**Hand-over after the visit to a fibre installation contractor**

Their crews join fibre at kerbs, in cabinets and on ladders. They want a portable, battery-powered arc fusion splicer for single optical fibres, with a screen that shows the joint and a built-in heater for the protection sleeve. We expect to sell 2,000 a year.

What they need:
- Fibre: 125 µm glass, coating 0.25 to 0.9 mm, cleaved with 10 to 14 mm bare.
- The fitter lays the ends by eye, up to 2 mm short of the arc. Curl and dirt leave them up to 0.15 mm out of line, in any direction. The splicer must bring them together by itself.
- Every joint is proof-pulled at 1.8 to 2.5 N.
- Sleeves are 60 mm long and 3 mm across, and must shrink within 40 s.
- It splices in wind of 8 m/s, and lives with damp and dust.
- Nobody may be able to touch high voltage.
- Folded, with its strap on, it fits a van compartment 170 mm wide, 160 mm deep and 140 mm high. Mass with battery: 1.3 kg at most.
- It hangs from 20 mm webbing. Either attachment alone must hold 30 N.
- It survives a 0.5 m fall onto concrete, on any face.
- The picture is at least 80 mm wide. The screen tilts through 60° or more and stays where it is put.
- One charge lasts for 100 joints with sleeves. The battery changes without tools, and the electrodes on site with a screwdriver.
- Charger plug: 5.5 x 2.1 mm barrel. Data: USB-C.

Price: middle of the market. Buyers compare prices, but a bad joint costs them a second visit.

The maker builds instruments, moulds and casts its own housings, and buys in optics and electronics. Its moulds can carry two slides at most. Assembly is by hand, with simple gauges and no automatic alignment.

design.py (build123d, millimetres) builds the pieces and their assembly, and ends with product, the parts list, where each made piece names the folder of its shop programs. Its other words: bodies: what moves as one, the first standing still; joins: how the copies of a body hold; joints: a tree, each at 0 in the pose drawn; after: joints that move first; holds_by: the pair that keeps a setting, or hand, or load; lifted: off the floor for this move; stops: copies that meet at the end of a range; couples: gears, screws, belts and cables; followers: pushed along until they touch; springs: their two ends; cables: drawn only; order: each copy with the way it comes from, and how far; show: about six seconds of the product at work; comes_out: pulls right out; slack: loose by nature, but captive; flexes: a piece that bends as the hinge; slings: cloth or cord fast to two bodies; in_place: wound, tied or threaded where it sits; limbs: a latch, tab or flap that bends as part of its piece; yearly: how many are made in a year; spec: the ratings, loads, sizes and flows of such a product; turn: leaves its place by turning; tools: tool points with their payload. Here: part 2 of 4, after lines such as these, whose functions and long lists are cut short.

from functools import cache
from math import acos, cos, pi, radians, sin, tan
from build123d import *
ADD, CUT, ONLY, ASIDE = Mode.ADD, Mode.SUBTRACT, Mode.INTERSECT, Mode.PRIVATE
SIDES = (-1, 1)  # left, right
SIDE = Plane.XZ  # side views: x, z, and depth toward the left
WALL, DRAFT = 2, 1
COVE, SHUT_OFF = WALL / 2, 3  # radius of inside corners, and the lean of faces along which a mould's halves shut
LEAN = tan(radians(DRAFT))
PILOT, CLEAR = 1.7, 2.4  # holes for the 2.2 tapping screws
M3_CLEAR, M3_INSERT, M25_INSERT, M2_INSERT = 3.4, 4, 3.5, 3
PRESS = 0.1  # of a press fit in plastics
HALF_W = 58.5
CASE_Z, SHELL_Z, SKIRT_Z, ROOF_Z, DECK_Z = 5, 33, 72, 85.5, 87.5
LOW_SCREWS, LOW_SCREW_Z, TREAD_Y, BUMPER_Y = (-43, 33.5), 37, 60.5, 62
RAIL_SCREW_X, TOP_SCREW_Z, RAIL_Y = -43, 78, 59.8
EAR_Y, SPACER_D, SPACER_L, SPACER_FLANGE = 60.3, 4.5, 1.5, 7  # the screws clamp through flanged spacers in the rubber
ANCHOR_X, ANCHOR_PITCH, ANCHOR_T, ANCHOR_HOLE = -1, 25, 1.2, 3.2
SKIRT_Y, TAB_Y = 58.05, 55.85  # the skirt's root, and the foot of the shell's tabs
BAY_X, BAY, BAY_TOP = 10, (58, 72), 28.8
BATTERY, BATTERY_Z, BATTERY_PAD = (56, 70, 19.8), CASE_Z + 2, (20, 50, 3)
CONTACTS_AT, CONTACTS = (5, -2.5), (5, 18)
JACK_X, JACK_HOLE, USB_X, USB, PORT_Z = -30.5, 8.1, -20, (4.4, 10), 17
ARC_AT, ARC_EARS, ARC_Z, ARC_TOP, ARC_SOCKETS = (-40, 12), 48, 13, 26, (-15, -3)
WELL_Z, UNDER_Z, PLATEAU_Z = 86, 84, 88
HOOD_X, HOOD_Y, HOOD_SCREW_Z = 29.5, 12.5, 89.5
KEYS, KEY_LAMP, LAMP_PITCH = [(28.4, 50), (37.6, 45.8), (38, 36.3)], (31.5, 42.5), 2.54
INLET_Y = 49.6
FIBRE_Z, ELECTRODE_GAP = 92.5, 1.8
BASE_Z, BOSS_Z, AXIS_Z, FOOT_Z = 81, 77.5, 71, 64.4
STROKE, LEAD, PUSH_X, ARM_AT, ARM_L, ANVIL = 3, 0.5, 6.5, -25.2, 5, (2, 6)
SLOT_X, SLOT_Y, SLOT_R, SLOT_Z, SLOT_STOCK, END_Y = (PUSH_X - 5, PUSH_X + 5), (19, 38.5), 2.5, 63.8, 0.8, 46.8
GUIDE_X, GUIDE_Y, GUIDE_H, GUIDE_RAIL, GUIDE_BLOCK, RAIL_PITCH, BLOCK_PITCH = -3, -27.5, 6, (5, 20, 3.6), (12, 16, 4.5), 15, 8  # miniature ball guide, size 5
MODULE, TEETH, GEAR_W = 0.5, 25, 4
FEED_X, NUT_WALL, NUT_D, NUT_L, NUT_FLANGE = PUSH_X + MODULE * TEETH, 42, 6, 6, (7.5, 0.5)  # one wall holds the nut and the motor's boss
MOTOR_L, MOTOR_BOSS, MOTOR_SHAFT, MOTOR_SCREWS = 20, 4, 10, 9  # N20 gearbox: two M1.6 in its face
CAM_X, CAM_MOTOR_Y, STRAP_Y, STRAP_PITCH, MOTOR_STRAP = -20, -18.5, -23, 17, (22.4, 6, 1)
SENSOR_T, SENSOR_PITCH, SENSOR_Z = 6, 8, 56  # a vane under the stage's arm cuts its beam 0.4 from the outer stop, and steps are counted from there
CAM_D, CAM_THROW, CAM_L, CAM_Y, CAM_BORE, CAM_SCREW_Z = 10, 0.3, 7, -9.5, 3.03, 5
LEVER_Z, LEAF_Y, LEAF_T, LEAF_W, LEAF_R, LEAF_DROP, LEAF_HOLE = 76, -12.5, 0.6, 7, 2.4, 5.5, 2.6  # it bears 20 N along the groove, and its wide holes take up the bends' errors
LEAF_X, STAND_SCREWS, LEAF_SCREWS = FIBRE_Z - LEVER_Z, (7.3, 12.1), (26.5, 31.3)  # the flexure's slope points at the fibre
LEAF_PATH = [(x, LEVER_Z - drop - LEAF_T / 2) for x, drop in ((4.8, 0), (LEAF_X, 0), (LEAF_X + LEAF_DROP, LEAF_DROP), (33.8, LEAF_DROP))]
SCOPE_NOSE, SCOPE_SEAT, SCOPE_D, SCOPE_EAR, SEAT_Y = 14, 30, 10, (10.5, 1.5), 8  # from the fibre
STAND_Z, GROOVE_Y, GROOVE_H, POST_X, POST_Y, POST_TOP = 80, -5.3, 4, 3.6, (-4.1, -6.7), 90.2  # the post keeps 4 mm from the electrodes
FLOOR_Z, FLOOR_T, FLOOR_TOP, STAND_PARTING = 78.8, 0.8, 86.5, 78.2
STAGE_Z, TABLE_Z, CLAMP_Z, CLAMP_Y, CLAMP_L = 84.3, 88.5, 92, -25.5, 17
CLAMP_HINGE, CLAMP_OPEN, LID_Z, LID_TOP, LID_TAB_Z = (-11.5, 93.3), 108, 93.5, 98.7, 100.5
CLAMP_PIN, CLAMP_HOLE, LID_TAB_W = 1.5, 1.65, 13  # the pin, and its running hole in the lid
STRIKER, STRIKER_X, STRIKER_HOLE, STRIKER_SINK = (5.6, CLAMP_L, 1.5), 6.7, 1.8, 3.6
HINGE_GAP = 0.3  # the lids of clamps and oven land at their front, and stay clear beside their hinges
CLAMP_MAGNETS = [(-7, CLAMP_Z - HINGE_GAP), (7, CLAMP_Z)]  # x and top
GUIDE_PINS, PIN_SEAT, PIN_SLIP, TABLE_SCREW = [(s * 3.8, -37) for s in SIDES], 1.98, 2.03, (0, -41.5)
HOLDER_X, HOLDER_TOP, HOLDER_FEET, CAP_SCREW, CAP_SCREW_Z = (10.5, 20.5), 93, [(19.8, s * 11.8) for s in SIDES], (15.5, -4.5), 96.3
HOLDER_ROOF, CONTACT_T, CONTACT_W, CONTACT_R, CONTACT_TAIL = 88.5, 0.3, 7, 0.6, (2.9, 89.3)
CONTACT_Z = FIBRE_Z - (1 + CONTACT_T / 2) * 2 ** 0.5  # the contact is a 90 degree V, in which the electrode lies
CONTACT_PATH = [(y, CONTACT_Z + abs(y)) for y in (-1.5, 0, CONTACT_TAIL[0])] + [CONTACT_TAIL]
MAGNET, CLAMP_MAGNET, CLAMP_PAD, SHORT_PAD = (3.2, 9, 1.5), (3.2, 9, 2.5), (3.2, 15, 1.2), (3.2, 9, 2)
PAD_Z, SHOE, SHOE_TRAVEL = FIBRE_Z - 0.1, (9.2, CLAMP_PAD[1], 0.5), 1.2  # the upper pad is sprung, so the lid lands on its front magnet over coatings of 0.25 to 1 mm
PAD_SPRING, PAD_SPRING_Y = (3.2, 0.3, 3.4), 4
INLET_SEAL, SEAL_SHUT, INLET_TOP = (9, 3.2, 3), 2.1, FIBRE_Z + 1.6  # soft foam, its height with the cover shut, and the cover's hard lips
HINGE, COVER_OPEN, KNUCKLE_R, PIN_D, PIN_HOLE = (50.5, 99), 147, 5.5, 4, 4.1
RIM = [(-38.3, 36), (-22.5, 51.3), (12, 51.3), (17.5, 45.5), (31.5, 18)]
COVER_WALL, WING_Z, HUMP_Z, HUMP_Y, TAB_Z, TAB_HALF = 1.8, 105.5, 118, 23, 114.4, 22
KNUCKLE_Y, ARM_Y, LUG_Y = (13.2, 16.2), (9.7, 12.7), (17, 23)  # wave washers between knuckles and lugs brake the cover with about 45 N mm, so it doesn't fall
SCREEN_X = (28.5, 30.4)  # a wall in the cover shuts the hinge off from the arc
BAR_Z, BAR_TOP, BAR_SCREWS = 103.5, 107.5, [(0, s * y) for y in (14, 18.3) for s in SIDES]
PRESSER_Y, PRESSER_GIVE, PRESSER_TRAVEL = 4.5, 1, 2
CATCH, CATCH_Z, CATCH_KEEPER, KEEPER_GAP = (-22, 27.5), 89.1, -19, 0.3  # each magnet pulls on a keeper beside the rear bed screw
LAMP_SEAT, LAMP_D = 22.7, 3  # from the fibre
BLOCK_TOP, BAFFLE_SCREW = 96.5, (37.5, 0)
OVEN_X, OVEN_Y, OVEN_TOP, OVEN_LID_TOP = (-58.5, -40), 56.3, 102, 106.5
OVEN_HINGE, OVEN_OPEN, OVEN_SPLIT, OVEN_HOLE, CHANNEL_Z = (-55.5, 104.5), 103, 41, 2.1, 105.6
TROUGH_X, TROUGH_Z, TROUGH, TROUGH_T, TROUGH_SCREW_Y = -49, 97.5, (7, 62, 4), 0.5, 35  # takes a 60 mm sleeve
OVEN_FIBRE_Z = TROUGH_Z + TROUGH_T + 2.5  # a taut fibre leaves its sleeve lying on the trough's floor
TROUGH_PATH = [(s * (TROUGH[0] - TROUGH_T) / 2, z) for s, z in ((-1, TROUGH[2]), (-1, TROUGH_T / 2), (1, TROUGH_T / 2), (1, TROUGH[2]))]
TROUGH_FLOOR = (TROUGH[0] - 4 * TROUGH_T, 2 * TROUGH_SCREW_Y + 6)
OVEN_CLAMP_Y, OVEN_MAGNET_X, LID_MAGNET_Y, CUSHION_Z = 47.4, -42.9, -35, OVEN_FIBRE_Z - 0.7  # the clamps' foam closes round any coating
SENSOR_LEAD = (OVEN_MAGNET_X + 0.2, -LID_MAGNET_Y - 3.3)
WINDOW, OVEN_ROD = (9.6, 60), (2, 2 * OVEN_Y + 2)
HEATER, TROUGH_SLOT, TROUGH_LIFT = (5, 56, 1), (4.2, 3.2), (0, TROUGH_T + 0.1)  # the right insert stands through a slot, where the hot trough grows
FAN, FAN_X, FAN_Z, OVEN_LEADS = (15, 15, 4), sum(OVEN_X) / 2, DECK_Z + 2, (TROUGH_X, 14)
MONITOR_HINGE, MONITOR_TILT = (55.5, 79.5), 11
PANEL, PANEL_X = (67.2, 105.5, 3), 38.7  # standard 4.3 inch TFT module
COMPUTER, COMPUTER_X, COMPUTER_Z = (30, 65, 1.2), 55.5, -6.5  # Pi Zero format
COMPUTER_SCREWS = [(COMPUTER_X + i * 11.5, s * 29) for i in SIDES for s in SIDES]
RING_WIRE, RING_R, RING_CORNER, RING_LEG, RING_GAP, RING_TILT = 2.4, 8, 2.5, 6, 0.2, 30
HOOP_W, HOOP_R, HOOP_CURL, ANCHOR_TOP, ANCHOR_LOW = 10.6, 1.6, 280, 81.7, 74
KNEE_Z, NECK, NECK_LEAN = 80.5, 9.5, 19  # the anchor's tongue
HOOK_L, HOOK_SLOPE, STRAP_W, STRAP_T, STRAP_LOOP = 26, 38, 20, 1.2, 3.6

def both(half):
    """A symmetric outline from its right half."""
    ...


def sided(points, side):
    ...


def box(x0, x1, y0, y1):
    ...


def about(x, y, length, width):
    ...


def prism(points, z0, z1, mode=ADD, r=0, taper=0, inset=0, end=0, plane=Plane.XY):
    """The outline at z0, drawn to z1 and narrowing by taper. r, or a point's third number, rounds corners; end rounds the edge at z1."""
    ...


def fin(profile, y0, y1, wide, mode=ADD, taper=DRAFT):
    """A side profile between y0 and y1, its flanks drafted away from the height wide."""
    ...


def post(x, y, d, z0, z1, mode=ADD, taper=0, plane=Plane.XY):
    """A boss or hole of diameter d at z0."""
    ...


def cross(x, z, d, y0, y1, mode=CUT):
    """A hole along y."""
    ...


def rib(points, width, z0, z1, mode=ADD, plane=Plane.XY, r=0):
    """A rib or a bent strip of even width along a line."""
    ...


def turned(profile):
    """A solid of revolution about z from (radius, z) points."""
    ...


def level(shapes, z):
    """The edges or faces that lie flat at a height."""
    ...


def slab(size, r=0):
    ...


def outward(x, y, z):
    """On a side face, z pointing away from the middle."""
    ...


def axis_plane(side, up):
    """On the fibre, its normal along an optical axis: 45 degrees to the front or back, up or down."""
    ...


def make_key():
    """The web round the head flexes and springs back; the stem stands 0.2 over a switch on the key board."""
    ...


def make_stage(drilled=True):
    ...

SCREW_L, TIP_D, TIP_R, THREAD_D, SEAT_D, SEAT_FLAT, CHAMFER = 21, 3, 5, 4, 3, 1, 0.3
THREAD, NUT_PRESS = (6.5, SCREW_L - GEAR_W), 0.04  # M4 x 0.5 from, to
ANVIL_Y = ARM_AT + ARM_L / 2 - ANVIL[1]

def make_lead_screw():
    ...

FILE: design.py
def make_feed_nut():
    with BuildPart() as part:
        add(make_round((NUT_D + NUT_PRESS, -NUT_L, 0), (NUT_FLANGE[0], 0, NUT_FLANGE[1]), bore=THREAD_D))
        chamfer(part.faces().sort_by(Axis.Z)[0].outer_wire().edges(), CHAMFER)
    return part.part

def make_gear():
    pitch = MODULE * TEETH / 2
    base, involute = pitch * cos(radians(20)), lambda a: tan(a) - a
    half = lambda r: (pi * MODULE / 2 - 0.06) / (2 * pitch) + involute(radians(20)) - involute(acos(min(base / r, 1)))
    radii = (pitch - 1.25 * MODULE, pitch - 0.3 * MODULE, pitch + MODULE)
    at = lambda r, a: (r * cos(a), r * sin(a))
    with BuildPart() as part:
        with BuildSketch():
            with BuildLine():
                for k in range(TEETH):
                    a = 2 * pi * k / TEETH
                    rise, fall = ([at(r, a + s * half(r)) for r in radii] for s in SIDES)
                    ThreePointArc(*rise), Line(rise[2], fall[2]), ThreePointArc(*fall), Line(fall[0], at(radii[0], a + 2 * pi / TEETH - half(radii[0])))
            make_face()
        extrude(amount=GEAR_W)
        post(0, 0, SEAT_D - PRESS, 0, GEAR_W, CUT)
        prism(box(-2, 2, -2, PRESS / 2 - SEAT_FLAT), 0, GEAR_W)
    return part.part


def make_motor_strap():
    with BuildPart() as part:
        prism(about(0, 0, *MOTOR_STRAP[:2]), 0, -MOTOR_STRAP[2], r=1.5)
        for s in SIDES:
            post(s * STRAP_PITCH / 2, 0, 2.3, 0, -1, CUT)
    return part.part


def make_cam():
    """An eccentric on the motor's shaft; its set screw bears on the shaft's flat."""
    with BuildPart() as part:
        post(CAM_THROW, 0, CAM_D, 0, CAM_L)
        chamfer(part.edges().filter_by(GeomType.CIRCLE), CHAMFER)
        post(0, 0, CAM_BORE, 0, CAM_L, CUT)
        post(0, CAM_SCREW_Z, 2, 0, CAM_D / 2 + 0.1, CUT, plane=SIDE)
    return part.part


def make_stand(drilled=True):
    """A lever from the flexure to the cam, with a post that carries the V-groove."""
    with BuildPart() as part:
        prism([(-24, -9.5), (-POST_X, -9.5), (-POST_X, POST_Y[0]), (POST_X, POST_Y[0]), (POST_X, -9), (15, -9), (15, -15.7), (4.6, -15.7), (3.2, -13), (-24, -13)], STAND_PARTING, LEVER_Z, r=0.8, taper=DRAFT)
        prism([(-24, -9.5), (2, -9.5), (POST_X, -9), (15, -9), (15, -15.7), (4.6, -15.7), (3.2, -13), (-24, -13)], STAND_PARTING, STAND_Z, r=0.8, taper=DRAFT)
        prism(box(-POST_X, POST_X, *POST_Y), STAND_PARTING, POST_TOP, r=0.8, taper=DRAFT)
        prism(box(-2.05, 2.05, 0, -8), FIBRE_Z - GROOVE_H - 0.3, FIBRE_Z, CUT)  # a bed of cement takes up the errors of height
        for x in STAND_SCREWS if drilled else []:
            post(x, LEAF_Y, 2, LEVER_Z, STAND_Z, CUT)
    return part.part


def make_flexure():
    with BuildPart() as part:
        rib(LEAF_PATH, LEAF_T, -LEAF_Y - LEAF_W / 2, -LEAF_Y + LEAF_W / 2, plane=SIDE, r=LEAF_R + LEAF_T / 2)
        for x in STAND_SCREWS + LEAF_SCREWS:
            post(x, LEAF_Y, LEAF_HOLE, 60, 80, CUT)
    return part.part


def holder_window(mode):
    prism(box(0, 30, -6.3, 6.3), UNDER_Z, HOLDER_ROOF, mode, taper=SHUT_OFF)  # the microscope looks through here
    post(*CAP_SCREW, M2_INSERT, HOLDER_ROOF, HOLDER_ROOF + 3, mode)  # the screw draws its insert against a shoulder


def make_electrode_holder():
    middle, apex = sum(HOLDER_X) / 2, CONTACT_Z - CONTACT_T / 2 ** 0.5
    with BuildPart() as part:
        prism(box(*HOLDER_X, -8, 8), UNDER_Z, HOLDER_TOP, taper=DRAFT)
        holder_window(CUT)
        prism([(y, apex + abs(y)) for y in (-3, -0.2, 0.2, 3)], 0, HOLDER_X[1], CUT, plane=Plane.YZ)
        for x, y in HOLDER_FEET:
            prism(about(x, y - y / 20, 6.4, 7.4), UNDER_Z, DECK_Z, taper=DRAFT)
            post(x, y, 2.3, UNDER_Z, DECK_Z, CUT)
        post(*CAP_SCREW, 2.3, HOLDER_TOP, HOLDER_ROOF, CUT)
        for y, z in ((0, FIBRE_Z - 0.5), (CONTACT_TAIL[0] - CONTACT_T / 2, HOLDER_ROOF)):  # the lead drops through here, and its joint to the contact is potted
            prism(box(middle - CONTACT_W / 2 - 0.1, middle + CONTACT_W / 2 + 0.1, y, 5.5), z, HOLDER_TOP, CUT, taper=-DRAFT / 2)
    return part.part


def knob_room(mode):
    prism(box(HOLDER_X[1] - 0.2, 23, -2, 2), FIBRE_Z + 1, FIBRE_Z + 2, mode)  # over the electrode's knob


def make_electrode_cap():
    """It stands on its heel and on the electrode, so that its screw squeezes the electrode."""
    under = FIBRE_Z + 1
    with BuildPart() as part:
        fin([(10.7, under), (22.5, under), (22.4, 97.8), (14, 97.8), (10.7, 94.6)], -8, 8, under)
        prism(box(10.7, HOLDER_X[1], -7.8, -6.6), HOLDER_TOP, under)
        for y in (-3.6, 3.6):
            prism(about(12.1, y, 1.6, 2.6), 94.6, 98, CUT)
            prism(about(19.8, y, 1.2, 2), 96.3, 98, CUT)
        prism(about(22.5, 0, 2, 3), 96.3, 98, CUT)
        knob_room(CUT)
        post(*CAP_SCREW, 4.4, CAP_SCREW_Z, 98, CUT)
        post(*CAP_SCREW, 2.3, under, 98, CUT)
    return part.part


def make_electrode_contact():
    with BuildPart() as part:
        rib(CONTACT_PATH, CONTACT_T, -CONTACT_W / 2, CONTACT_W / 2, plane=Plane.YZ, r=CONTACT_R + CONTACT_T / 2)
    return part.part

# ---------------------------------------------------------------- sheath clamps
@cache
def make_left_clamp_base(drilled=True):
    x, z = CLAMP_HINGE
    low, lean = 90.5, radians(CLAMP_OPEN - 90 + DRAFT)
    heel = x + 1.7 * sin(lean) - (z - low - 1.7 * cos(lean)) / tan(lean)  # the open lid leans on this edge
    with BuildPart() as part:
        prism([(heel, -16.5), (-9.5, -15), (-7, -11), (9, -11), (9, -15), (13.5, -16.5), (13.5, -35), (9.6, -35), (9.6, -46.5, 2.5), (-10, -46.5, 2.5), (-10, -35), (heel, -35)], TABLE_Z, low)
        prism([(-9.4, -19.5), (-5, -19.5), (-5, -11), (5, -11), (5, -19.5), (11, -19.5), (11, -31.5), (5.5, -31.5), (5.5, -38.6), (-5.5, -38.6), (-5.5, -31.5), (-9.4, -31.5)], low, CLAMP_Z)
        for y in (-11, -31.5):  # finger bevels
            prism([(5, low), (9 if y > -20 else 13.5, low), (5, CLAMP_Z)], -y + 0.3, -y + (8.5 if y > -20 else 3.2), plane=SIDE)
        prism([(11, low), (13.5, low), (12.3, CLAMP_Z), (11, CLAMP_Z)], 20, 31, plane=SIDE)
        fin([(x - 1.85, low), (x + 1.85, low), (x + 1.75, z + 1.75, 1.7), (x - 1.75, z + 1.75, 1.7)], CLAMP_Y - 5.4, CLAMP_Y + 5.4, low)
        prism(about(-STRIKER_X, CLAMP_Y, STRIKER[0] + 0.2, CLAMP_L + 1), CLAMP_Z - HINGE_GAP, CLAMP_Z, CUT)  # under the rear striker
        for s, (magnet_x, top) in zip(SIDES, CLAMP_MAGNETS):
            prism(about(s * 2.6, CLAMP_Y, 1.4, CLAMP_L + 1), CLAMP_Z, CLAMP_Z + 0.8, r=0.6)
            prism(about(magnet_x, CLAMP_Y, *CLAMP_MAGNET[:2]), top - CLAMP_MAGNET[2], top, CUT, r=0.5, inset=-0.05)
        prism(about(0, -12.5, 4.5, 3), CLAMP_Z, CLAMP_Z + 1.2)
        prism([(x, FIBRE_Z - 0.18 + abs(x)) for x in (-1.2, -0.05, 0.05, 1.2)], 10, 15, CUT, plane=SIDE)  # this V centres coatings to 1 mm on the groove
        prism(about(0, CLAMP_Y, *CLAMP_PAD[:2]), PAD_Z - CLAMP_PAD[2], CLAMP_Z, CUT, inset=-0.1)
        post(*TABLE_SCREW, 5, low - 0.6, CLAMP_Z, CUT)
        post(*TABLE_SCREW, 2.3, TABLE_Z, low, CUT)
        if drilled:
            cross(x, z, CLAMP_PIN, -10, -40)
            for pin in GUIDE_PINS:
                post(*pin, PIN_SEAT, TABLE_Z, CLAMP_Z, CUT)
    return part.part

@cache
def make_left_clamp_lid(drilled=True):
    x, z = CLAMP_HINGE
    y0, y1 = CLAMP_Y - CLAMP_L / 2, CLAMP_Y + CLAMP_L / 2
    with BuildPart() as part:
        fin([(x - 1.8, LID_TOP), (x - 1.68, z - 1.7, 1.65), (x + 1.7, z - 1.7, 1.65), (x + 1.75, LID_Z), (10.9, LID_Z), (11, LID_TOP)], y0, y1, LID_TOP)
        prism(box(-20, x + 2.1, CLAMP_Y - 5.6, CLAMP_Y + 5.6), LID_TOP, 91, CUT, taper=-DRAFT)
        prism(box(-4, 4, y1 - 1, -12.5), LID_TOP, LID_Z, taper=DRAFT)  # nose over the fibre's guide
        prism(box(-2.5, 2.5, y1 + 1, -14), LID_Z, LID_TOP - 1.5, CUT, taper=2)
        prism(box(-0.9, 0.9, y0, -12), LID_Z, LID_Z + 0.6, CUT)
        prism(about(0, CLAMP_Y, *SHOE[:2]), LID_Z, LID_Z + SHOE[2] + SHOE_TRAVEL, CUT, inset=-0.1)  # the strikers keep the shoe in here
        for s in SIDES:
            post(0, CLAMP_Y + s * PAD_SPRING_Y, PAD_SPRING[0] + 0.5, LID_Z, LID_Z + SHOE[2] + PAD_SPRING[2], CUT, taper=DRAFT)
        prism(box(-8, 6, y0 + 1.5, y1 - 1.5), LID_TOP - 0.6, LID_TOP, CUT, r=1)
        prism(about(9.25, CLAMP_Y, 3.5, LID_TAB_W), LID_TOP, LID_TAB_Z)  # finger tab
        prism([(x, CLAMP_Y + y, r) for x, y, r in both([(7.5, LID_TAB_W / 2, 0), (14.5, LID_TAB_W / 2, 3)])], LID_TAB_Z, 102.8, taper=10)
        with Locations((11.3, CLAMP_Y, 102.8)), GridLocations(2, 1.9, 2, 5):
            Cylinder(0.6, 0.8, mode=CUT)
        with Locations((14.3, CLAMP_Y, 102.8)), GridLocations(1, 1.9, 1, 5):  # ribbed nose
            Box(2, 0.9, 3, mode=CUT)
        if drilled:
            cross(x, z, CLAMP_HOLE, -10, -40)
            for s in SIDES:
                post(s * STRIKER_X, CLAMP_Y, 1.6, LID_Z, LID_TOP, CUT)
    return part.part


def make_right_clamp_base(drilled=True):
    return make_left_clamp_base(drilled).mirror(Plane.XZ)


def make_right_clamp_lid(drilled=True):
    return make_left_clamp_lid(drilled).mirror(Plane.XZ)


def make_striker(drilled=True):
    with BuildPart() as part:
        prism(about(0, 0, *STRIKER[:2]), 0, -STRIKER[2], r=0.8)
        if drilled:
            CounterSinkHole(STRIKER_HOLE / 2, STRIKER_SINK / 2, counter_sink_angle=90)
    return part.part


def make_clamp_pad():
    return slab(CLAMP_PAD, 0.5)


def make_shoe():
    return slab(SHOE, 1)


def make_keeper():
    return slab(MAGNET, 0.8)


def make_short_pad():
    return slab(SHORT_PAD, 0.5)


def make_inlet_seal():
    return slab(INLET_SEAL, 0.5)


# ---------------------------------------------------------------- hoods, wind cover
def screw_well(x, y, top):
    post(x, y, 5.7, top, HOOD_SCREW_Z, CUT, taper=DRAFT)
    post(x, y, 2.9, DECK_Z, HOOD_SCREW_Z, CUT)


BLOCK = [(23.7, 18), (39, 18), (39, 8.5), (44, 8.5)]


def hinge_block_room(mode):
    prism(both(BLOCK), DECK_Z, BLOCK_TOP - 2, mode, taper=2, inset=1.5, end=0.6)
    prism(box(20, 27.2, -6.2, 6.2), DECK_Z, BLOCK_TOP, mode, taper=SHUT_OFF)  # 4 mm of air round the electrode's knob
    prism(box(42, 47, 3.5, 6.5), DECK_Z, 92, mode, taper=SHUT_OFF)  # for the lamps' leads


def make_hinge_block(drilled=True):
    x, z = HINGE
    stop = z - KNUCKLE_R
    with BuildPart() as part:
        prism(both(BLOCK), DECK_Z, BLOCK_TOP - 1.5, taper=DRAFT)
        prism(both(BLOCK), BLOCK_TOP - 1.5, BLOCK_TOP, taper=40, inset=7.5 * LEAN)
        prism(box(38, 56, -LUG_Y[1], LUG_Y[1]), DECK_Z, DECK_Z + 2)
        hinge_block_room(CUT)
        prism(box(53, 56, -LUG_Y[0] - 1, LUG_Y[0] + 1), DECK_Z + 2, stop, taper=DRAFT)  # the open cover rests on this
        post(*BAFFLE_SCREW, 4.5, BLOCK_TOP - 2, 90, taper=2)
        for s in SIDES:
            fin([(38.5, DECK_Z + 2), (44.5, DECK_Z + 2), (44.4, 91), (41, 93.5), (38.5, 93.5)], s * 8, s * 16.5, DECK_Z + 2)
            fin([(44.5, DECK_Z), (56, DECK_Z), (x + 4.3, z + 4.5, 4.2), (x - 4.3, z + 4.5, 4.2)], s * LUG_Y[0], s * LUG_Y[1], DECK_Z)
            prism([(24.5, s * 8), (34, s * 8, 3), (34, s * 17.5), (24.5, s * 17.5)], BLOCK_TOP - 1.6, DECK_Z, taper=2)
            screw_well(HOOD_X, s * HOOD_Y, BLOCK_TOP)
            if drilled:
                cross(x, z, PIN_D, s * 16, s * 24)
                post(x, s * sum(LUG_Y) / 2, 2.5, z, z + 5, CUT)
        if drilled:
            post(*BAFFLE_SCREW, 2, 90, BLOCK_TOP, CUT)
    return part.part


def make_baffle():
    """It keeps the draught from the hinge off the arc."""
    with BuildPart() as part:
        prism([(25.5, -9), (29, -9), (43, -3), (43, 3), (29, 9), (25.5, 9)], BLOCK_TOP, BLOCK_TOP + 1.8)
        fin([(25.5, BLOCK_TOP + 1.8), (28.3, BLOCK_TOP + 1.8), (28, 112), (26.3, 112)], -9, 9, BLOCK_TOP + 1.8)
        for y in (-2.7, 0, 2.7):
            fin([(27.5, BLOCK_TOP + 1.8), (34.5, BLOCK_TOP + 1.8), (34.3, 101.5), (27.5, 108)], y - 0.7, y + 0.7, BLOCK_TOP + 1.8)
        prism(box(33, 41, -3.5, 3.5), BLOCK_TOP + 1.8, BLOCK_TOP + 3, r=1.5)
        post(*BAFFLE_SCREW, 2.3, BLOCK_TOP, 101, CUT)
        prism(box(40.5, 43, -2, 2), BLOCK_TOP + 1.8, 101)
        prism(box(25.5, 26.5, -5.5, 5.5), BLOCK_TOP, BLOCK_TOP - 1.5)  # keys it in the hinge block
    return part.part


REAR_HOOD, REAR_HOOD_TOP = box(-34.2, -23.7, -17.2, 17.2), 95


def rear_hood_room(mode):
    prism(box(-32.6, -25.3, -7.8, 7.8), DECK_Z, 91, mode, r=1, taper=DRAFT)


def make_rear_hood():
    with BuildPart() as part:
        prism(REAR_HOOD, DECK_Z, REAR_HOOD_TOP, r=2.5, taper=DRAFT)
        prism([(-8.2, DECK_Z), (8.2, DECK_Z), (8, 100.5, 7.5), (-8, 100.5, 7.5)], -37.6, -33, plane=Plane.YZ)  # arch
        draft([f for f in part.faces().filter_by(Axis.X) if f.center().X < -32.9], Plane.XY.offset(DECK_Z), DRAFT)
        rear_hood_room(CUT)
        prism(box(-36.2, -34.2, -5, 5), DECK_Z, 96.5, CUT, taper=DRAFT)
        post(0, 101, 17, -33, -23, CUT, plane=Plane.YZ)  # bowl
        for y in (-2.6, 2.6):
            prism(box(-33.2, -24.2, y - 0.45, y + 0.45), 92, 93.7)
        post(-29, 0, 2, 90, 95, CUT)
        for s in SIDES:
            screw_well(-HOOD_X, s * HOOD_Y, REAR_HOOD_TOP)
    return part.part


def make_screw_plug():
    with BuildPart() as part:
        post(0, 0, 6.1, 0, 2)
    return part.part


def cover_form(inset):
    """The cover's outside, or with inset the room in it: two low wings, and a hump that slopes down to the hinge."""
    x, z = HINGE
    slope, r, top = radians(180 - COVER_OPEN), KNUCKLE_R - min(inset, 1.6), HUMP_Z - inset
    neck = lambda h: x + (r - (h - z) * cos(slope)) / sin(slope)
    rear = lambda h: RIM[0][0] + inset + (h - DECK_Z) * tan(radians(10))
    with BuildPart() as part:
        prism(both(RIM), DECK_Z, WING_Z - inset, r=8 - inset, taper=10, inset=inset)
        fillet(part.faces().sort_by(Axis.Z)[-1].edges(), 3.5 - inset)
        fin([(rear(DECK_Z), DECK_Z), (x + r + 0.2, DECK_Z), (x + r, z + r * tan(pi / 4 - slope / 2), r), (neck(top), top, 4), (rear(top), top, 3)], inset - HUMP_Y, HUMP_Y - inset, DECK_Z)
        if inset:
            fillet(level(part.edges(), top).filter_by(Axis.X), inset / 2)
    return part.part


def cover_inlet(side, mode):
    step, top = FIBRE_Z - SHORT_PAD[2] + 0.3, INLET_TOP  # only the foam touches the fibre
    prism([(-8, DECK_Z), (9, DECK_Z), (8, step), (5, step), (4.7, top), (-4.7, top), (-5, step), (-7, step)], -side * 46, -side * 70, mode, plane=SIDE)


def cover_neck_room(mode):
    """The neck clears the hinge block."""
    x, z = HINGE
    prism([(29, DECK_Z), (43.5, z + 1), (x, z), (70, z), (70, DECK_Z)], -70, 70, mode, plane=SIDE)


def cover_lug_room(side, mode):
    x, top = 43.2, 112
    fin([(x, top), (x + (top - DECK_Z) * tan(radians(SHUT_OFF)), DECK_Z), (60, DECK_Z), (60, top)], side * KNUCKLE_Y[1], side * 30, top, mode)


def cover_screw_well(side, mode):
    prism(about(0, side * 16.15, 4.8, 9.1), HUMP_Z, BAR_TOP + 2, mode, r=2.3, taper=DRAFT)


def make_cover(drilled=True):
    x, z = HINGE
    ceiling = HUMP_Z - COVER_WALL
    with BuildPart() as part:
        add(cover_form(0))
        add(cover_form(COVER_WALL), mode=CUT)
        cover_neck_room(CUT)
        prism([(-8.8, DECK_Z), (8.8, DECK_Z), (8.5, 101.6, 8), (-8.5, 101.6, 8)], -40, -30, CUT, plane=Plane.YZ)  # round the rear hood
        prism(both([(-42, TAB_HALF, 8), (-32.3, TAB_HALF)]), TAB_Z, TAB_Z + 2)  # finger tab
        prism(box(-33, -30, -10, 10), 117, HUMP_Z, CUT)
        for s in SIDES:
            steps = [(38.2 + 1.8 * k + run, 104 - 1.8 * k) for k in range(4) for run in (0, 1.7)]
            fin([(38, 112.5), *steps, (x - 4, z - 3), (x + 2, z + 3.8)], s * KNUCKLE_Y[0], s * 17.5, 113)
            fin([(*p, 4.9) for p in about(x, z, 10, 10)], s * KNUCKLE_Y[0], s * 17.5, 113)  # knuckle
            cover_lug_room(s, CUT)
            prism(box(-6, 6, s * 47.5, s * 52.5), FIBRE_Z - SHORT_PAD[2], 98.5, taper=DRAFT)
            cover_inlet(s, CUT)
            prism(box(-6, 6, s * 46, s * 48), 103.8, INLET_TOP, taper=DRAFT)
            prism(about(0, s * INLET_Y, *INLET_SEAL[:2]), FIBRE_Z, FIBRE_Z + SEAL_SHUT, CUT, inset=-0.1)
            prism(about(CATCH[0], s * CATCH[1], 12, 6.2), WING_Z - 1, CATCH_Z + 2, taper=DRAFT)  # post for the catch magnet
            prism(about(CATCH[0], s * CATCH[1], 9.2, 3.4), CATCH_Z + 2, WING_Z - COVER_WALL, CUT, taper=DRAFT)
            prism(box(-26, 15, s * 35.3, s * 36.7), WING_Z - 1, WING_Z - 4)  # rib
            for mark in sided([(8, 30), (6, 41), (-14, 41)], s):  # seats of the ejector pins
                post(*mark, 5, WING_Z - COVER_WALL, WING_Z - COVER_WALL + 0.2, CUT)
            prism(about(0, s * 16.4, 7.2, 11.8), ceiling, BAR_TOP, r=3, taper=DRAFT)  # well for the presser frame's screws
            cover_screw_well(s, CUT)
            for y, foot in ((-1, 114.4), (7, 112.4), (ARM_Y[0] - 0.4, 107), (ARM_Y[1] + 0.4, BLOCK_TOP + 0.4), (BLOCK[0][1] + 0.3, DECK_Z + 1)):  # it closes round leads, baffle, arms and hinge block
                prism(box(*SCREEN_X, s * y, s * (HUMP_Y - 1)), ceiling + 0.5, foot, taper=DRAFT / 2)
            post(0, s * PRESSER_Y, 1.8, ceiling, BAR_TOP + 3 + PRESSER_TRAVEL, taper=DRAFT)  # spring guide and stop
            if drilled:
                cross(x, z, PIN_HOLE, s * 12, s * 18)
        for hole in BAR_SCREWS:
            post(*hole, 2.3, BAR_TOP, BAR_TOP + 2, CUT)
    return part.part


CREST_X, BADGE = 1, (35, 23)


def make_crest():
    with BuildPart() as part:
        prism(about(0, 0, 56, 42), 0, 1, r=6)
        prism(about(0, 0, 56, 42), 1, 3, r=6, taper=62)
        prism(about(0, 0, 48, 34), 0, 1.2, CUT, r=3, taper=45)
        prism(about(0, 0, *BADGE), 2.5, 3, CUT, r=4, inset=-0.2)
        for s in SIDES:
            prism(sided([(-16, 22), (-11, 17), (11, 17), (16, 22)], s), 1.5, 3, CUT)
        prism([(-29, -13), (-22, -6), (-22, 6), (-29, 13)], 2, 3, CUT)
    return part.part


def make_badge():
    return slab((*BADGE, 0.5), 4)


ARM_TOP = [(-18, 106.6), (-11, 113.6), (-9, 113.6), (-3.7, BAR_TOP), (3.7, BAR_TOP), (9, 113.6), (11, 113.6), (18, 106.6), (38, 106), (HINGE[0] + 3.6, HINGE[1] + 2.6, 3.4)]
BAR_L, ARM_HOLE = 41.4, PIN_D + 0.5  # the screws locate the frame; the cover's pins pass its arms freely


def presser_guide(side, mode):
    prism(about(0, side * PRESSER_Y, 4.7, 2.7), BAR_TOP, 99, mode, r=1.2, taper=DRAFT / 2)


def lamp_boss(side):
    with BuildPart(mode=ASIDE) as boss:
        prism([(side * x, y) for x, y in both([(11.4, 4), (14.3, 8.5), (17.2, 4)])], 113, 100, r=1, taper=DRAFT)
        post(0, 0, 40, LAMP_SEAT - 3.4, LAMP_SEAT - 1, ONLY, plane=axis_plane(side, 1))
        for x, y in both([(13, 4), (14.3, 5.8), (15.6, 4)]):
            post(side * x, y, 1, 100, FIBRE_Z + (LAMP_SEAT - 2.8) * 2 ** 0.5 - x, CUT)
    return boss.part


def make_presser_frame(drilled=True):
    x, z = HINGE
    with BuildPart() as part:
        prism(about(0, 0, 7.4, BAR_L), BAR_TOP, BAR_Z, taper=DRAFT)
        for s in SIDES:
            fin(ARM_TOP + [(x + 3.5, z - 3.5, 3.4), (x - 3, z - 3.5, 3), (42, 101), (31, 101.3), (SCREEN_X[1], BLOCK_TOP + 0.4), (SCREEN_X[0], BLOCK_TOP + 0.4), (27.8, 101.4), (23, 101.5), (22, 98), (19, 98), (16, BAR_Z), (-17.9, BAR_Z)], s * ARM_Y[0], s * ARM_Y[1], 113.6)
            prism([(s * 11, 113.6), (s * 18, 106.6), (s * 17.95, BAR_Z), (s * 11.05, 110.4)], -ARM_Y[0] - 0.5, ARM_Y[0] + 0.5, plane=SIDE)  # lamp plate
            add(lamp_boss(s))
            prism(about(0, s * PRESSER_Y, 7, 5), BAR_Z, 99, r=1.5, taper=DRAFT)
            presser_guide(s, CUT)
            if drilled:
                post(0, 0, LAMP_D, 18, LAMP_SEAT + 0.1, CUT, plane=axis_plane(s, 1))
                cross(x, z, ARM_HOLE, s * 9, s * 13)
        for hole in BAR_SCREWS if drilled else []:
            post(*hole, M2_INSERT, BAR_Z, BAR_TOP, CUT)
    return part.part


SLEEVE_D, SLEEVE_L, SLEEVE_BORE, COLLAR_D, COLLAR_L = 6.6, 15, 3.9, 7.4, 2


def make_hinge_sleeve():
    return make_round((SLEEVE_D, 0, SLEEVE_L), (COLLAR_D, (SLEEVE_L - COLLAR_L) / 2, (SLEEVE_L + COLLAR_L) / 2), bore=SLEEVE_BORE)


def make_spring(outer, wire, fitted):
    return make_round((outer, 0, fitted), bore=outer - 2 * wire)


# ---------------------------------------------------------------- sleeve oven
# It heats only with its lid shut; then the fan blows on the heater until the sleeve can be handled.
def oven_vents(mode):  # the fan's inlet, and two outlets that also drain
    for y, high in ((0, FAN_Z - DECK_Z), (-25, 3.5), (25, 3.5)):
        prism(about(OVEN_X[0], y, 6, 12), DECK_Z, DECK_Z + high, mode, taper=SHUT_OFF)


def make_oven_body(drilled=True):
    (x, z), floor = OVEN_HINGE, TROUGH_Z - 2.4
    with BuildPart() as part:
        prism(box(*OVEN_X, -OVEN_Y, OVEN_Y), DECK_Z, OVEN_TOP, taper=DRAFT)
        prism(box(*OVEN_X, -OVEN_Y, OVEN_Y), DECK_Z, OVEN_TOP - 2.5, CUT, taper=DRAFT, inset=1.4, end=0.6)
        oven_vents(CUT)
        prism(about(TROUGH_X, 0, 10.6, 80), OVEN_TOP - 2.5, floor, taper=DRAFT)
        for s in SIDES:
            prism(box(TROUGH_X - 4.1, TROUGH_X + 4.1, s * 39, s * (OVEN_Y - 1)), OVEN_TOP - 2.5, 97, taper=DRAFT)
        prism(about(TROUGH_X, 0, 5, 2 * OVEN_Y), OVEN_TOP, OVEN_FIBRE_Z - 0.5, CUT)  # the fibre's way out
        prism(about(TROUGH_X, 0, TROUGH[0] + 0.6, 77), OVEN_TOP, TROUGH_Z, CUT, taper=DRAFT)
        prism(about(TROUGH_X, 0, *HEATER[:2]), TROUGH_Z, TROUGH_Z - HEATER[2] - 0.2, CUT, inset=-0.2)  # its ends would catch a loose heater
        prism(about(TROUGH_X, 0, HEATER[0], HEATER[1] - 8), TROUGH_Z, floor, CUT, inset=-0.2)
        for s in SIDES:
            for y, d, top, foot in ((TROUGH_SCREW_Y, M2_INSERT, floor, 92), (OVEN_CLAMP_Y, M25_INSERT, 97, DECK_Z)):  # no screw leads from the hot trough to the deck
                post(TROUGH_X, s * y, 2 * d, top, foot, taper=DRAFT)
            post(TROUGH_X, s * TROUGH_SCREW_Y, M2_INSERT, TROUGH_Z, 92, CUT)
            post(TROUGH_X, s * OVEN_CLAMP_Y, M25_INSERT, DECK_Z, 96, CUT)
            fin([(-58.2, OVEN_TOP), (-51.5, OVEN_TOP), (-53.2, OVEN_LID_TOP, 2), (-57.9, OVEN_LID_TOP, 2)], s * 54.1, s * 56, OVEN_TOP)  # hinge lug
            fin([(-46.5, OVEN_TOP), (-40.3, OVEN_TOP), (-40.4, 105, 1), (-45.5, 105, 1)], s * 54.1, s * 56, OVEN_TOP)  # fibre guide
            prism(about(TROUGH_X, s * OVEN_CLAMP_Y, *SHORT_PAD[:2]), OVEN_FIBRE_Z - SHORT_PAD[2], OVEN_TOP, CUT, inset=-0.1)
            if drilled:
                cross(x, z, OVEN_ROD[0], s * 53, s * 57)
        for y in (-OVEN_CLAMP_Y, OVEN_CLAMP_Y, LID_MAGNET_Y, -LID_MAGNET_Y):  # three magnets and the lid's sensor
            prism(about(OVEN_MAGNET_X, y, *MAGNET[:2]), OVEN_TOP - MAGNET[2], OVEN_TOP, CUT, r=0.5, inset=-0.05)
        if drilled:
            post(*SENSOR_LEAD, 1.5, OVEN_TOP, 99, CUT)
    return part.part


def oven_flap(half, front):
    """The section that lid and clamps share; it rests on its square back corner, past the upright."""
    fin([(-57.6, OVEN_LID_TOP), (-57.55, OVEN_TOP + HINGE_GAP, 2.3), (front - 0.1, OVEN_TOP), (front, OVEN_LID_TOP, 1)], -half, half, OVEN_LID_TOP)

def make_oven_lid(drilled=True):
    half = OVEN_SPLIT - 0.15
    with BuildPart() as part:
        oven_flap(half, OVEN_X[1] - 0.4)
        prism(box(-60, -53.9, -half + 5, half - 5), OVEN_TOP, CHANNEL_Z, CUT, taper=DRAFT)  # channel for the hinge rod
        prism(about(TROUGH_X, 0, 7.4, 2 * half - 4), OVEN_TOP, OVEN_LID_TOP - 2, CUT)
        prism(about(TROUGH_X, 0, *WINDOW), OVEN_LID_TOP - 0.6, OVEN_LID_TOP, CUT, r=2, inset=-0.1)
        prism(about(TROUGH_X, 0, 4, WINDOW[1] + 1.4), OVEN_LID_TOP - 0.6, OVEN_LID_TOP, CUT)  # room for the window's gate mark
        prism(about(TROUGH_X, 0, 7.4, WINDOW[1] - 4), OVEN_LID_TOP - 2, OVEN_LID_TOP, CUT)
        prism(box(-42, -39.3, -half + 1, half - 1), OVEN_LID_TOP - 0.6, OVEN_LID_TOP - 2, r=0.6)  # finger lip
        for y in (LID_MAGNET_Y, -LID_MAGNET_Y):  # for a keeper, and for the sensor's magnet
            prism(about(OVEN_MAGNET_X, y, *MAGNET[:2]), OVEN_TOP, OVEN_TOP + KEEPER_GAP + MAGNET[2], CUT, r=0.5, inset=-0.05)
        if drilled:
            cross(*OVEN_HINGE, OVEN_HOLE, -half, half)
    return part.part


def make_oven_window():
    with BuildPart() as part:
        prism(about(0, 0, *WINDOW), 0, 1.4, r=2)
        chamfer(part.faces().sort_by(Axis.Z)[-1].edges(), 0.4)
        for s in SIDES:
            prism(about(0, s * (WINDOW[1] / 2 - 2.7), 5, 1.1), 0, -1.4)
        prism(about(-3, 0, 1.1, 4), 0, -1.4)
    return part.part


def make_oven_clamp(drilled=True):
    half = OVEN_CLAMP_Y - OVEN_SPLIT
    with BuildPart() as part:
        oven_flap(half, OVEN_X[1] - 0.4)
        prism([(-42, -half), (-38.4, -half, 3), (-38.4, half, 3), (-42, half)], OVEN_LID_TOP, OVEN_LID_TOP - 2)  # finger lip
        prism(about(TROUGH_X, 0, *SHORT_PAD[:2]), OVEN_TOP, CUSHION_Z + INLET_SEAL[2], CUT, inset=-0.1)
        prism(about(OVEN_MAGNET_X, 0, *MAGNET[:2]), OVEN_TOP, OVEN_TOP + MAGNET[2], CUT, r=0.5, inset=-0.05)  # for a keeper: nothing pulls the open clamp shut
        if drilled:
            cross(*OVEN_HINGE, OVEN_HOLE, -half, half)
    return part.part


def make_oven_rod():
    with BuildPart() as part:
        post(0, 0, OVEN_ROD[0], -OVEN_ROD[1] / 2, OVEN_ROD[1] / 2)
    return part.part


def trough_holes():
    with BuildSketch(mode=ASIDE) as holes:
        with Locations((0, -TROUGH_SCREW_Y)):
            Circle(CLEAR / 2)
        with Locations((0, TROUGH_SCREW_Y)):
            SlotOverall(*TROUGH_SLOT, rotation=90)
    return holes.sketch

def make_trough():
    with BuildPart() as part:
        rib(TROUGH_PATH, TROUGH_T, -TROUGH[1] / 2, TROUGH[1] / 2, plane=SIDE, r=1.5 * TROUGH_T)
        for s in SIDES:
            prism(box(-TROUGH_FLOOR[0] / 2, TROUGH_FLOOR[0] / 2, s * TROUGH[1] / 2, s * TROUGH_FLOOR[1] / 2), 0, TROUGH_T)
        extrude(trough_holes(), TROUGH_T, mode=CUT)
    return part.part


# ---------------------------------------------------------------- carrying strap
HOOP_MID = HOOP_R + ANCHOR_T / 2
TONGUE = Pos(KNEE_Z, ANCHOR_T / 2) * Rot(0, 0, NECK_LEAN)
TONGUE_PATH = [(KNEE_Z - 2, ANCHOR_T / 2), (KNEE_Z, ANCHOR_T / 2), tuple((TONGUE * Pos(NECK, 0)).position)[:2]]
RING_Z, RING_OUT, _ = (TONGUE * Pos(NECK, HOOP_MID)).position
ANCHOR = [(HOOP_W / 2, KNEE_Z - 1), (HOOP_W / 2 + ANCHOR_T, KNEE_Z - 1), (RING_R, ANCHOR_TOP), (ANCHOR_PITCH / 2 + 3.5, ANCHOR_TOP), (ANCHOR_PITCH / 2 + 3.5, ANCHOR_LOW)]


def make_anchor(curl=HOOP_CURL):
    """x along the wall, y up, z out of the wall. Its tongue is closed round the ring."""
    with BuildPart() as part:
        prism(ANCHOR + [(-x, y) for x, y in ANCHOR[::-1]], 0, ANCHOR_T)
        with BuildSketch(Plane.YZ.offset(-HOOP_W / 2)):
            with BuildLine():
                neck = FilletPolyline(*TONGUE_PATH, radius=1.5 * ANCHOR_T)
                hoop = JernArc(neck @ 1, neck % 1, HOOP_MID, curl)
                if curl < HOOP_CURL:
                    PolarLine(hoop @ 1, radians(HOOP_CURL - curl) * HOOP_MID, direction=hoop % 1)
            trace(line_width=ANCHOR_T)
        extrude(amount=HOOP_W)
        for s in SIDES:
            post(s * ANCHOR_PITCH / 2, TOP_SCREW_Z, ANCHOR_HOLE, 0, ANCHOR_T, CUT)
    return part.part


def make_ring():
    with BuildPart() as part:
        with BuildLine() as path:
            for s in SIDES:
                FilletPolyline((s * RING_GAP / 2, 0), (s * RING_R, 0), (s * RING_R, -RING_LEG), radius=RING_CORNER)
            ThreePointArc((-RING_R, -RING_LEG), (0, -RING_LEG - RING_R), (RING_R, -RING_LEG))
        with BuildSketch(Plane.YZ.offset(RING_GAP / 2)):
            Circle(RING_WIRE / 2)
        sweep(path=path.wire())
    return part.part


def anchor_place(side):
    return Pos(ANCHOR_X, 0) * Rot(0, 0, 90 + 90 * side) * Pos(0, -SKIRT_Y + ROOF_Z * LEAN) * Rot(90 + DRAFT, 0, 0)


def ring_place(side):
    return anchor_place(side) * Pos(0, RING_Z, RING_OUT) * Rot(-RING_TILT, 0, 0)


def hook_place(side):
    """The hook hangs on the back of the ring's bow, its x toward the strap."""
    slope = radians(HOOK_SLOPE)
    return Pos((ring_place(side) * Pos(side * RING_R * cos(slope), -RING_LEG - RING_R * sin(slope))).position) * Rot(0, 180 - HOOK_SLOPE, 0)


# ---------------------------------------------------------------- bought parts
def make_hook():
    with BuildPart() as part:
        prism([(-4.2, -5.2, 4.2), (17, -2), (17, 2), (-4.2, 5.2, 4.2)], -1.2, 1.2)
        prism([(-2.1, -2.9, 2.3), (12, -0.7), (12, 0.7), (-2.1, 2.9, 2.3)], -1.2, 1.2, CUT)
        post(0, 0, 5, 14.5, 21, plane=Plane.YZ)
        with BuildLine(Plane.XZ) as eye:
            FilletPolyline((HOOK_L, -12), (HOOK_L, 12), (HOOK_L - 4.5, 12), (HOOK_L - 8, 0), (HOOK_L - 4.5, -12), radius=1.6, close=True)
        with BuildSketch(Plane.XY):
            with Locations((HOOK_L, 0)):
                Circle(1.2)
        sweep(path=eye.wire())
    return part.part


def make_strap():
    """It hangs from the two hooks round the back of the case."""
    with BuildPart() as part:
        for s in SIDES:
            eye = hook_place(s) * Pos(HOOK_L + STRAP_LOOP / 2 + 0.4, 0)
            y = eye.position.Y
            bends = [(-55, y, 50.5, 0, 166), (-61, y - s * 3, 48.5, 40, 176), (-63.5, s * 57, 47, 85, 180), (-63.5, 0, 47, 90, 180)]
            stations = [eye, eye * Pos(9, 0), *[Pos(x, y, z) * Rot(0, 0, s * turn) * Rot(0, droop, 0) for x, y, z, turn, droop in bends]]
            loft([place * Plane.YZ.location * Face.make_rect(STRAP_T * (2 if k < 2 else 1), STRAP_W) for k, place in enumerate(stations)], ruled=True)
            with Locations(hook_place(s)):
                post(HOOK_L, 0, STRAP_LOOP + 2 * STRAP_T, -STRAP_W / 2, STRAP_W / 2)
                post(HOOK_L, 0, STRAP_LOOP, -STRAP_W / 2, STRAP_W / 2, CUT)
    return part.part


def make_screw(d, length, head, high, socket=False, point=0):
    """A pan or button head, with a cross recess or a hexagon socket."""
    with BuildPart() as part:
        turned([(0, -length), (d * (0.1 if point else 0.38), -length), (d / 2, (point or 0.12 * d) - length), (d / 2, 0), (head / 2, 0), (head / 2, high * (0.15 if socket else 0.45)), (head * 0.42, high * 0.72), (head * 0.29, high), (0, high)])
        with BuildSketch(Plane.XY.offset(high)):
            if socket:
                RegularPolygon(1, 6, major_radius=False)
            else:
                Rectangle(d, d / 4), Rectangle(d / 4, d)
        extrude(amount=-0.6 * high, mode=CUT)
    return part.part


def make_striker_screw():
    with BuildPart() as part:
        turned([(0, -5), (0.8, -5), (0.8, -1), (1.8, 0), (0, 0)])
        with BuildSketch():
            Rectangle(1.8, 0.4), Rectangle(0.4, 1.8)
        extrude(amount=-0.7, mode=CUT)
    return part.part


def make_set_screw(d, length):
    with BuildPart() as part:
        turned([(0, -length), (0.38 * d, -length), (d / 2, 0.12 * d - length), (d / 2, 0), (0, 0)])
        with BuildSketch():
            RegularPolygon(d / 4, 6, major_radius=False)
        extrude(amount=-1.2, mode=CUT)
    return part.part


def make_round(*steps, bore=0):
    """A stepped round part: (diameter, from, to) along z."""
    with BuildPart() as part:
        for d, z0, z1 in steps:
            post(0, 0, d, z0, z1)
        if bore:
            post(0, 0, bore, -50, 50, CUT)
    return part.part


def make_guide_rail():
    with BuildPart() as part:
        add(slab(GUIDE_RAIL))
        for s in SIDES:
            post(0, s * RAIL_PITCH / 2, 2.5, 0, GUIDE_RAIL[2], CUT)
    return part.part


def make_guide_block():
    with BuildPart() as part:
        prism(about(0, 0, *GUIDE_BLOCK[:2]), GUIDE_H - GUIDE_BLOCK[2], GUIDE_H)
        prism(about(0, 0, *GUIDE_RAIL[:2]), 0, GUIDE_RAIL[2] + 0.02, CUT, inset=-0.02)
        for s in SIDES:
            post(s * BLOCK_PITCH / 2, 0, 2, GUIDE_H, GUIDE_H - 2, CUT)
    return part.part


def make_battery_contacts():
    with BuildPart() as part:
        prism(about(0, 0, *CONTACTS), 0, 4)
        prism(about(0, 0, *CONTACTS), 0, -0.8, inset=-1.5)
        for y in (-6, -2, 2, 6):
            post(0, y, 1.8, -0.8, BATTERY_Z + BATTERY[2] - BAY_TOP)
    return part.part


def make_fan():
    with BuildPart() as part:
        add(slab(FAN, 1))
        post(0, 0, FAN[0] - 1.2, 0, FAN[2], CUT)
        post(0, 0, 7, 0, FAN[2])
        with Locations((0, 0, FAN[2] / 2)), PolarLocations(5.2, 5):
            Box(4, 3, 0.5, rotation=(35, 0, 0))
    return part.part


def make_home_sensor():
    with BuildPart() as part:
        prism(box(-6.7, 6.7, -5.2, 10.8), 0, SENSOR_T)
        prism(box(-2.5, 2.5, 5.3, 10.8), 0, SENSOR_T, CUT)
        for s in SIDES:
            post(s * SENSOR_PITCH / 2, 0, 2.5, 0, SENSOR_T, CUT)
    return part.part


def make_jack_nut():
    with BuildPart() as part:
        with BuildSketch():
            RegularPolygon(6.5, 6, major_radius=False)
            Circle(4, mode=CUT)
        extrude(amount=4)
    return part.part


def make_jack():
    with BuildPart() as part:
        add(make_round((6.5, -13, -8), (8, -8, 0), (10, 0, 2)))
        post(0, 0, 5.6, 2, -7, CUT)
        post(0, 0, 2, -7, 1)
    return part.part


def make_usb_socket():
    with BuildPart() as part:
        prism(about(0, 0, *USB), 0, -10, r=1.5)
        prism(about(0, 0, 6.4, 12), 0, 1, r=2)
        prism([(-2.6, -WALL - 0.1), (2.6, -WALL - 0.1), (2.2, -5), (-2.2, -5)], -2, 2, plane=SIDE)  # barbs
        prism(about(0, 0, 2.6, 8.4), 1, -5.5, CUT, r=1.2)
    return part.part


def make_motor():
    with BuildPart() as part:
        post(0, 0, 10, -MOTOR_L, -9)
        prism(about(0, 0, 12, 10), -9, 0)
        post(0, 0, MOTOR_BOSS - 0.02, 0, 0.7)
        for s in SIDES:
            post(s * MOTOR_SCREWS / 2, 0, 1.6, 0, -2.5, CUT)
    return part.part


def make_motor_shaft():
    with BuildPart() as part:
        post(0, 0, SEAT_D, 0.7, MOTOR_SHAFT)
        prism(box(-2, 2, -2, -SEAT_FLAT), 1.9, MOTOR_SHAFT, CUT)
    return part.part


def make_v_groove():
    """A zirconia ridge with a 90 degree groove, from which a fibre of 80 to 150 micrometres stands proud.
    Toward the clamp its flanks rise to a funnel, which steers the fibre in as the presser comes down."""
    with BuildPart() as part:
        prism([(-2, -GROOVE_H), (2, -GROOVE_H), (2, -1), (0.6, 0), (-0.6, 0), (-2, -1)], -2.1, 2.1, plane=SIDE)
        prism([(-2, -1), (2, -1), (0.9, 0.6), (-0.9, 0.6)], 0.8, 2.1, plane=SIDE)
        prism([(x, abs(x) - 0.09) for x in (-1, 0, 1)], -2.1, 2.1, CUT, plane=SIDE)
    return part.part


def make_presser():
    with BuildPart() as part:
        prism(about(0, 0, 4.4, 2.4), FIBRE_Z - PRESSER_GIVE - BAR_TOP, 0, r=1.1)
        prism(about(0, 0, 6, 3.8), 0, 1, r=1.5)
        post(0, 0, 1.8, 1, 3)
    return part.part


def make_electrode():
    tip, collar = ELECTRODE_GAP / 2, HOLDER_X[0] + 0.1  # the collar is pushed back against the holder
    with BuildPart() as part:
        turned([(0, tip), (1, tip + 4), (1, 8.7), (2, 8.7), (2, collar), (1, collar), (1, HOLDER_X[1]), (1.7, HOLDER_X[1]), (1.7, 22), (0, 22)])
    return part.part


def make_microscope():
    with BuildPart() as part:
        add(make_round((9, SCOPE_NOSE, 24), (SCOPE_D - 0.03, 24, SCOPE_SEAT), (13, SCOPE_SEAT, 46), (16, 46, 52)))
        post(0, 0, 6, SCOPE_NOSE, SCOPE_NOSE + 1, CUT)
        prism(box(-2.5, 2.5, 0, SCOPE_EAR[0] + 2.2), SCOPE_SEAT, SCOPE_SEAT + SCOPE_EAR[1], r=2)
        post(0, SCOPE_EAR[0], 2.2, SCOPE_SEAT, SCOPE_SEAT + SCOPE_EAR[1], CUT)
    return part.part


def make_lamp():
    with BuildPart() as part:
        add(make_round((3.8, 0, 1), (LAMP_D, 1, 5.1)))
        fillet(part.edges().sort_by(Axis.Z)[-1], 1.4)
        for s in SIDES:
            post(s * LAMP_PITCH / 2, 0, 0.5, 0, -3.6)
    return part.part


def make_display():
    with BuildPart() as part:
        prism(about(0, 0, *PANEL[:2]), -PANEL[2], 0)
        prism(about(-2.2, 0, 54, 95), -0.1, 0, CUT)
    return part.part


def make_computer():
    with BuildPart() as part:
        add(slab(COMPUTER, 3))
        prism(about(0, 0, COMPUTER[0] - 2, 50), 0, COMPUTER[2] + 3)
        for x, y in COMPUTER_SCREWS:
            post(x - COMPUTER_X, y, 2.75, 0, COMPUTER[2], CUT)
    return part.part


def make_arc_module():
    with BuildPart() as part:
        prism(about(0, 0, 24, 40), -5.5, ARC_TOP - ARC_Z, r=2)
        prism(about(0, 0, 7, ARC_EARS + 7), 0, 1.5, r=3)
        for s in SIDES:
            post(0, s * ARC_EARS / 2, CLEAR, 0, 1.5, CUT)
        for y in ARC_SOCKETS:
            post(0, y, 6, 0, ARC_TOP - ARC_Z + 6)
    return part.part


# ---------------------------------------------------------------- places
def swing(hinge, angle):
    return Pos(hinge[0], 0, hinge[1]) * Rot(0, angle, 0) * Pos(-hinge[0], 0, -hinge[1])


OPEN_COVER, OPEN_LID = swing(HINGE, COVER_OPEN), swing(CLAMP_HINGE, -CLAMP_OPEN)
MONITOR = Pos(MONITOR_HINGE[0], 0, MONITOR_HINGE[1]) * Rot(0, 90 - MONITOR_TILT, 0)
FEED_MOTOR = outward(FEED_X, -SLOT_Y[1], AXIS_Z)
CAM_MOTOR = Pos(CAM_X, CAM_MOTOR_Y, AXIS_Z) * Rot(0, 0, 180) * Rot(90, 0, 0)
CAM, LEAD_SCREW = outward(CAM_X, CAM_Y, AXIS_Z), outward(PUSH_X, ANVIL_Y, AXIS_Z)
PAD_SPRINGS = [OPEN_LID * Pos(0, -s * CLAMP_Y + i * PAD_SPRING_Y, LID_Z + SHOE[2]) for s in SIDES for i in SIDES]
PORTS = Pos(0, -HALF_W + SHELL_Z * LEAN, 0) * Rot(90 + DRAFT, 0, 0)
RAIL_SEATS = [outward(RAIL_SCREW_X, s * (SKIRT_Y - (ROOF_Z - TOP_SCREW_Z - SPACER_FLANGE / 2) * LEAN), TOP_SCREW_Z) for s in SIDES]
BUMPER_SEATS = [outward(x, s * (EAR_Y - (LOW_SCREW_Z - SHELL_Z) * LEAN / 2), LOW_SCREW_Z) for s in SIDES for x in LOW_SCREWS]

if __name__ == "__main__":
    stage, lead_screw, gear, motor, shaft, strap, cam, stand, flexure = make_stage(), make_lead_screw(), make_gear(), make_motor(), make_motor_shaft(), make_motor_strap(), make_cam(), make_stand(), make_flexure()
    holder, cap, contact, striker, key, lamp, plug = make_electrode_holder(), make_electrode_cap(), make_electrode_contact(), make_striker(), make_key(), make_lamp(), make_screw_plug()
    magnet, keeper, clamp_pad, short_pad, seal, oven_clamp = slab(MAGNET, 0.5), make_keeper(), make_clamp_pad(), make_short_pad(), make_inlet_seal(), make_oven_clamp()
    m2x4, m2x5, m2, m2x8, m2x10 = (make_screw(2, length, 4, 1.6) for length in (4, 5, 6, 8, 10))
    m25x6, m25, m25x10 = (make_screw(2.5, length, 5, 2.1) for length in (6, 8, 10))
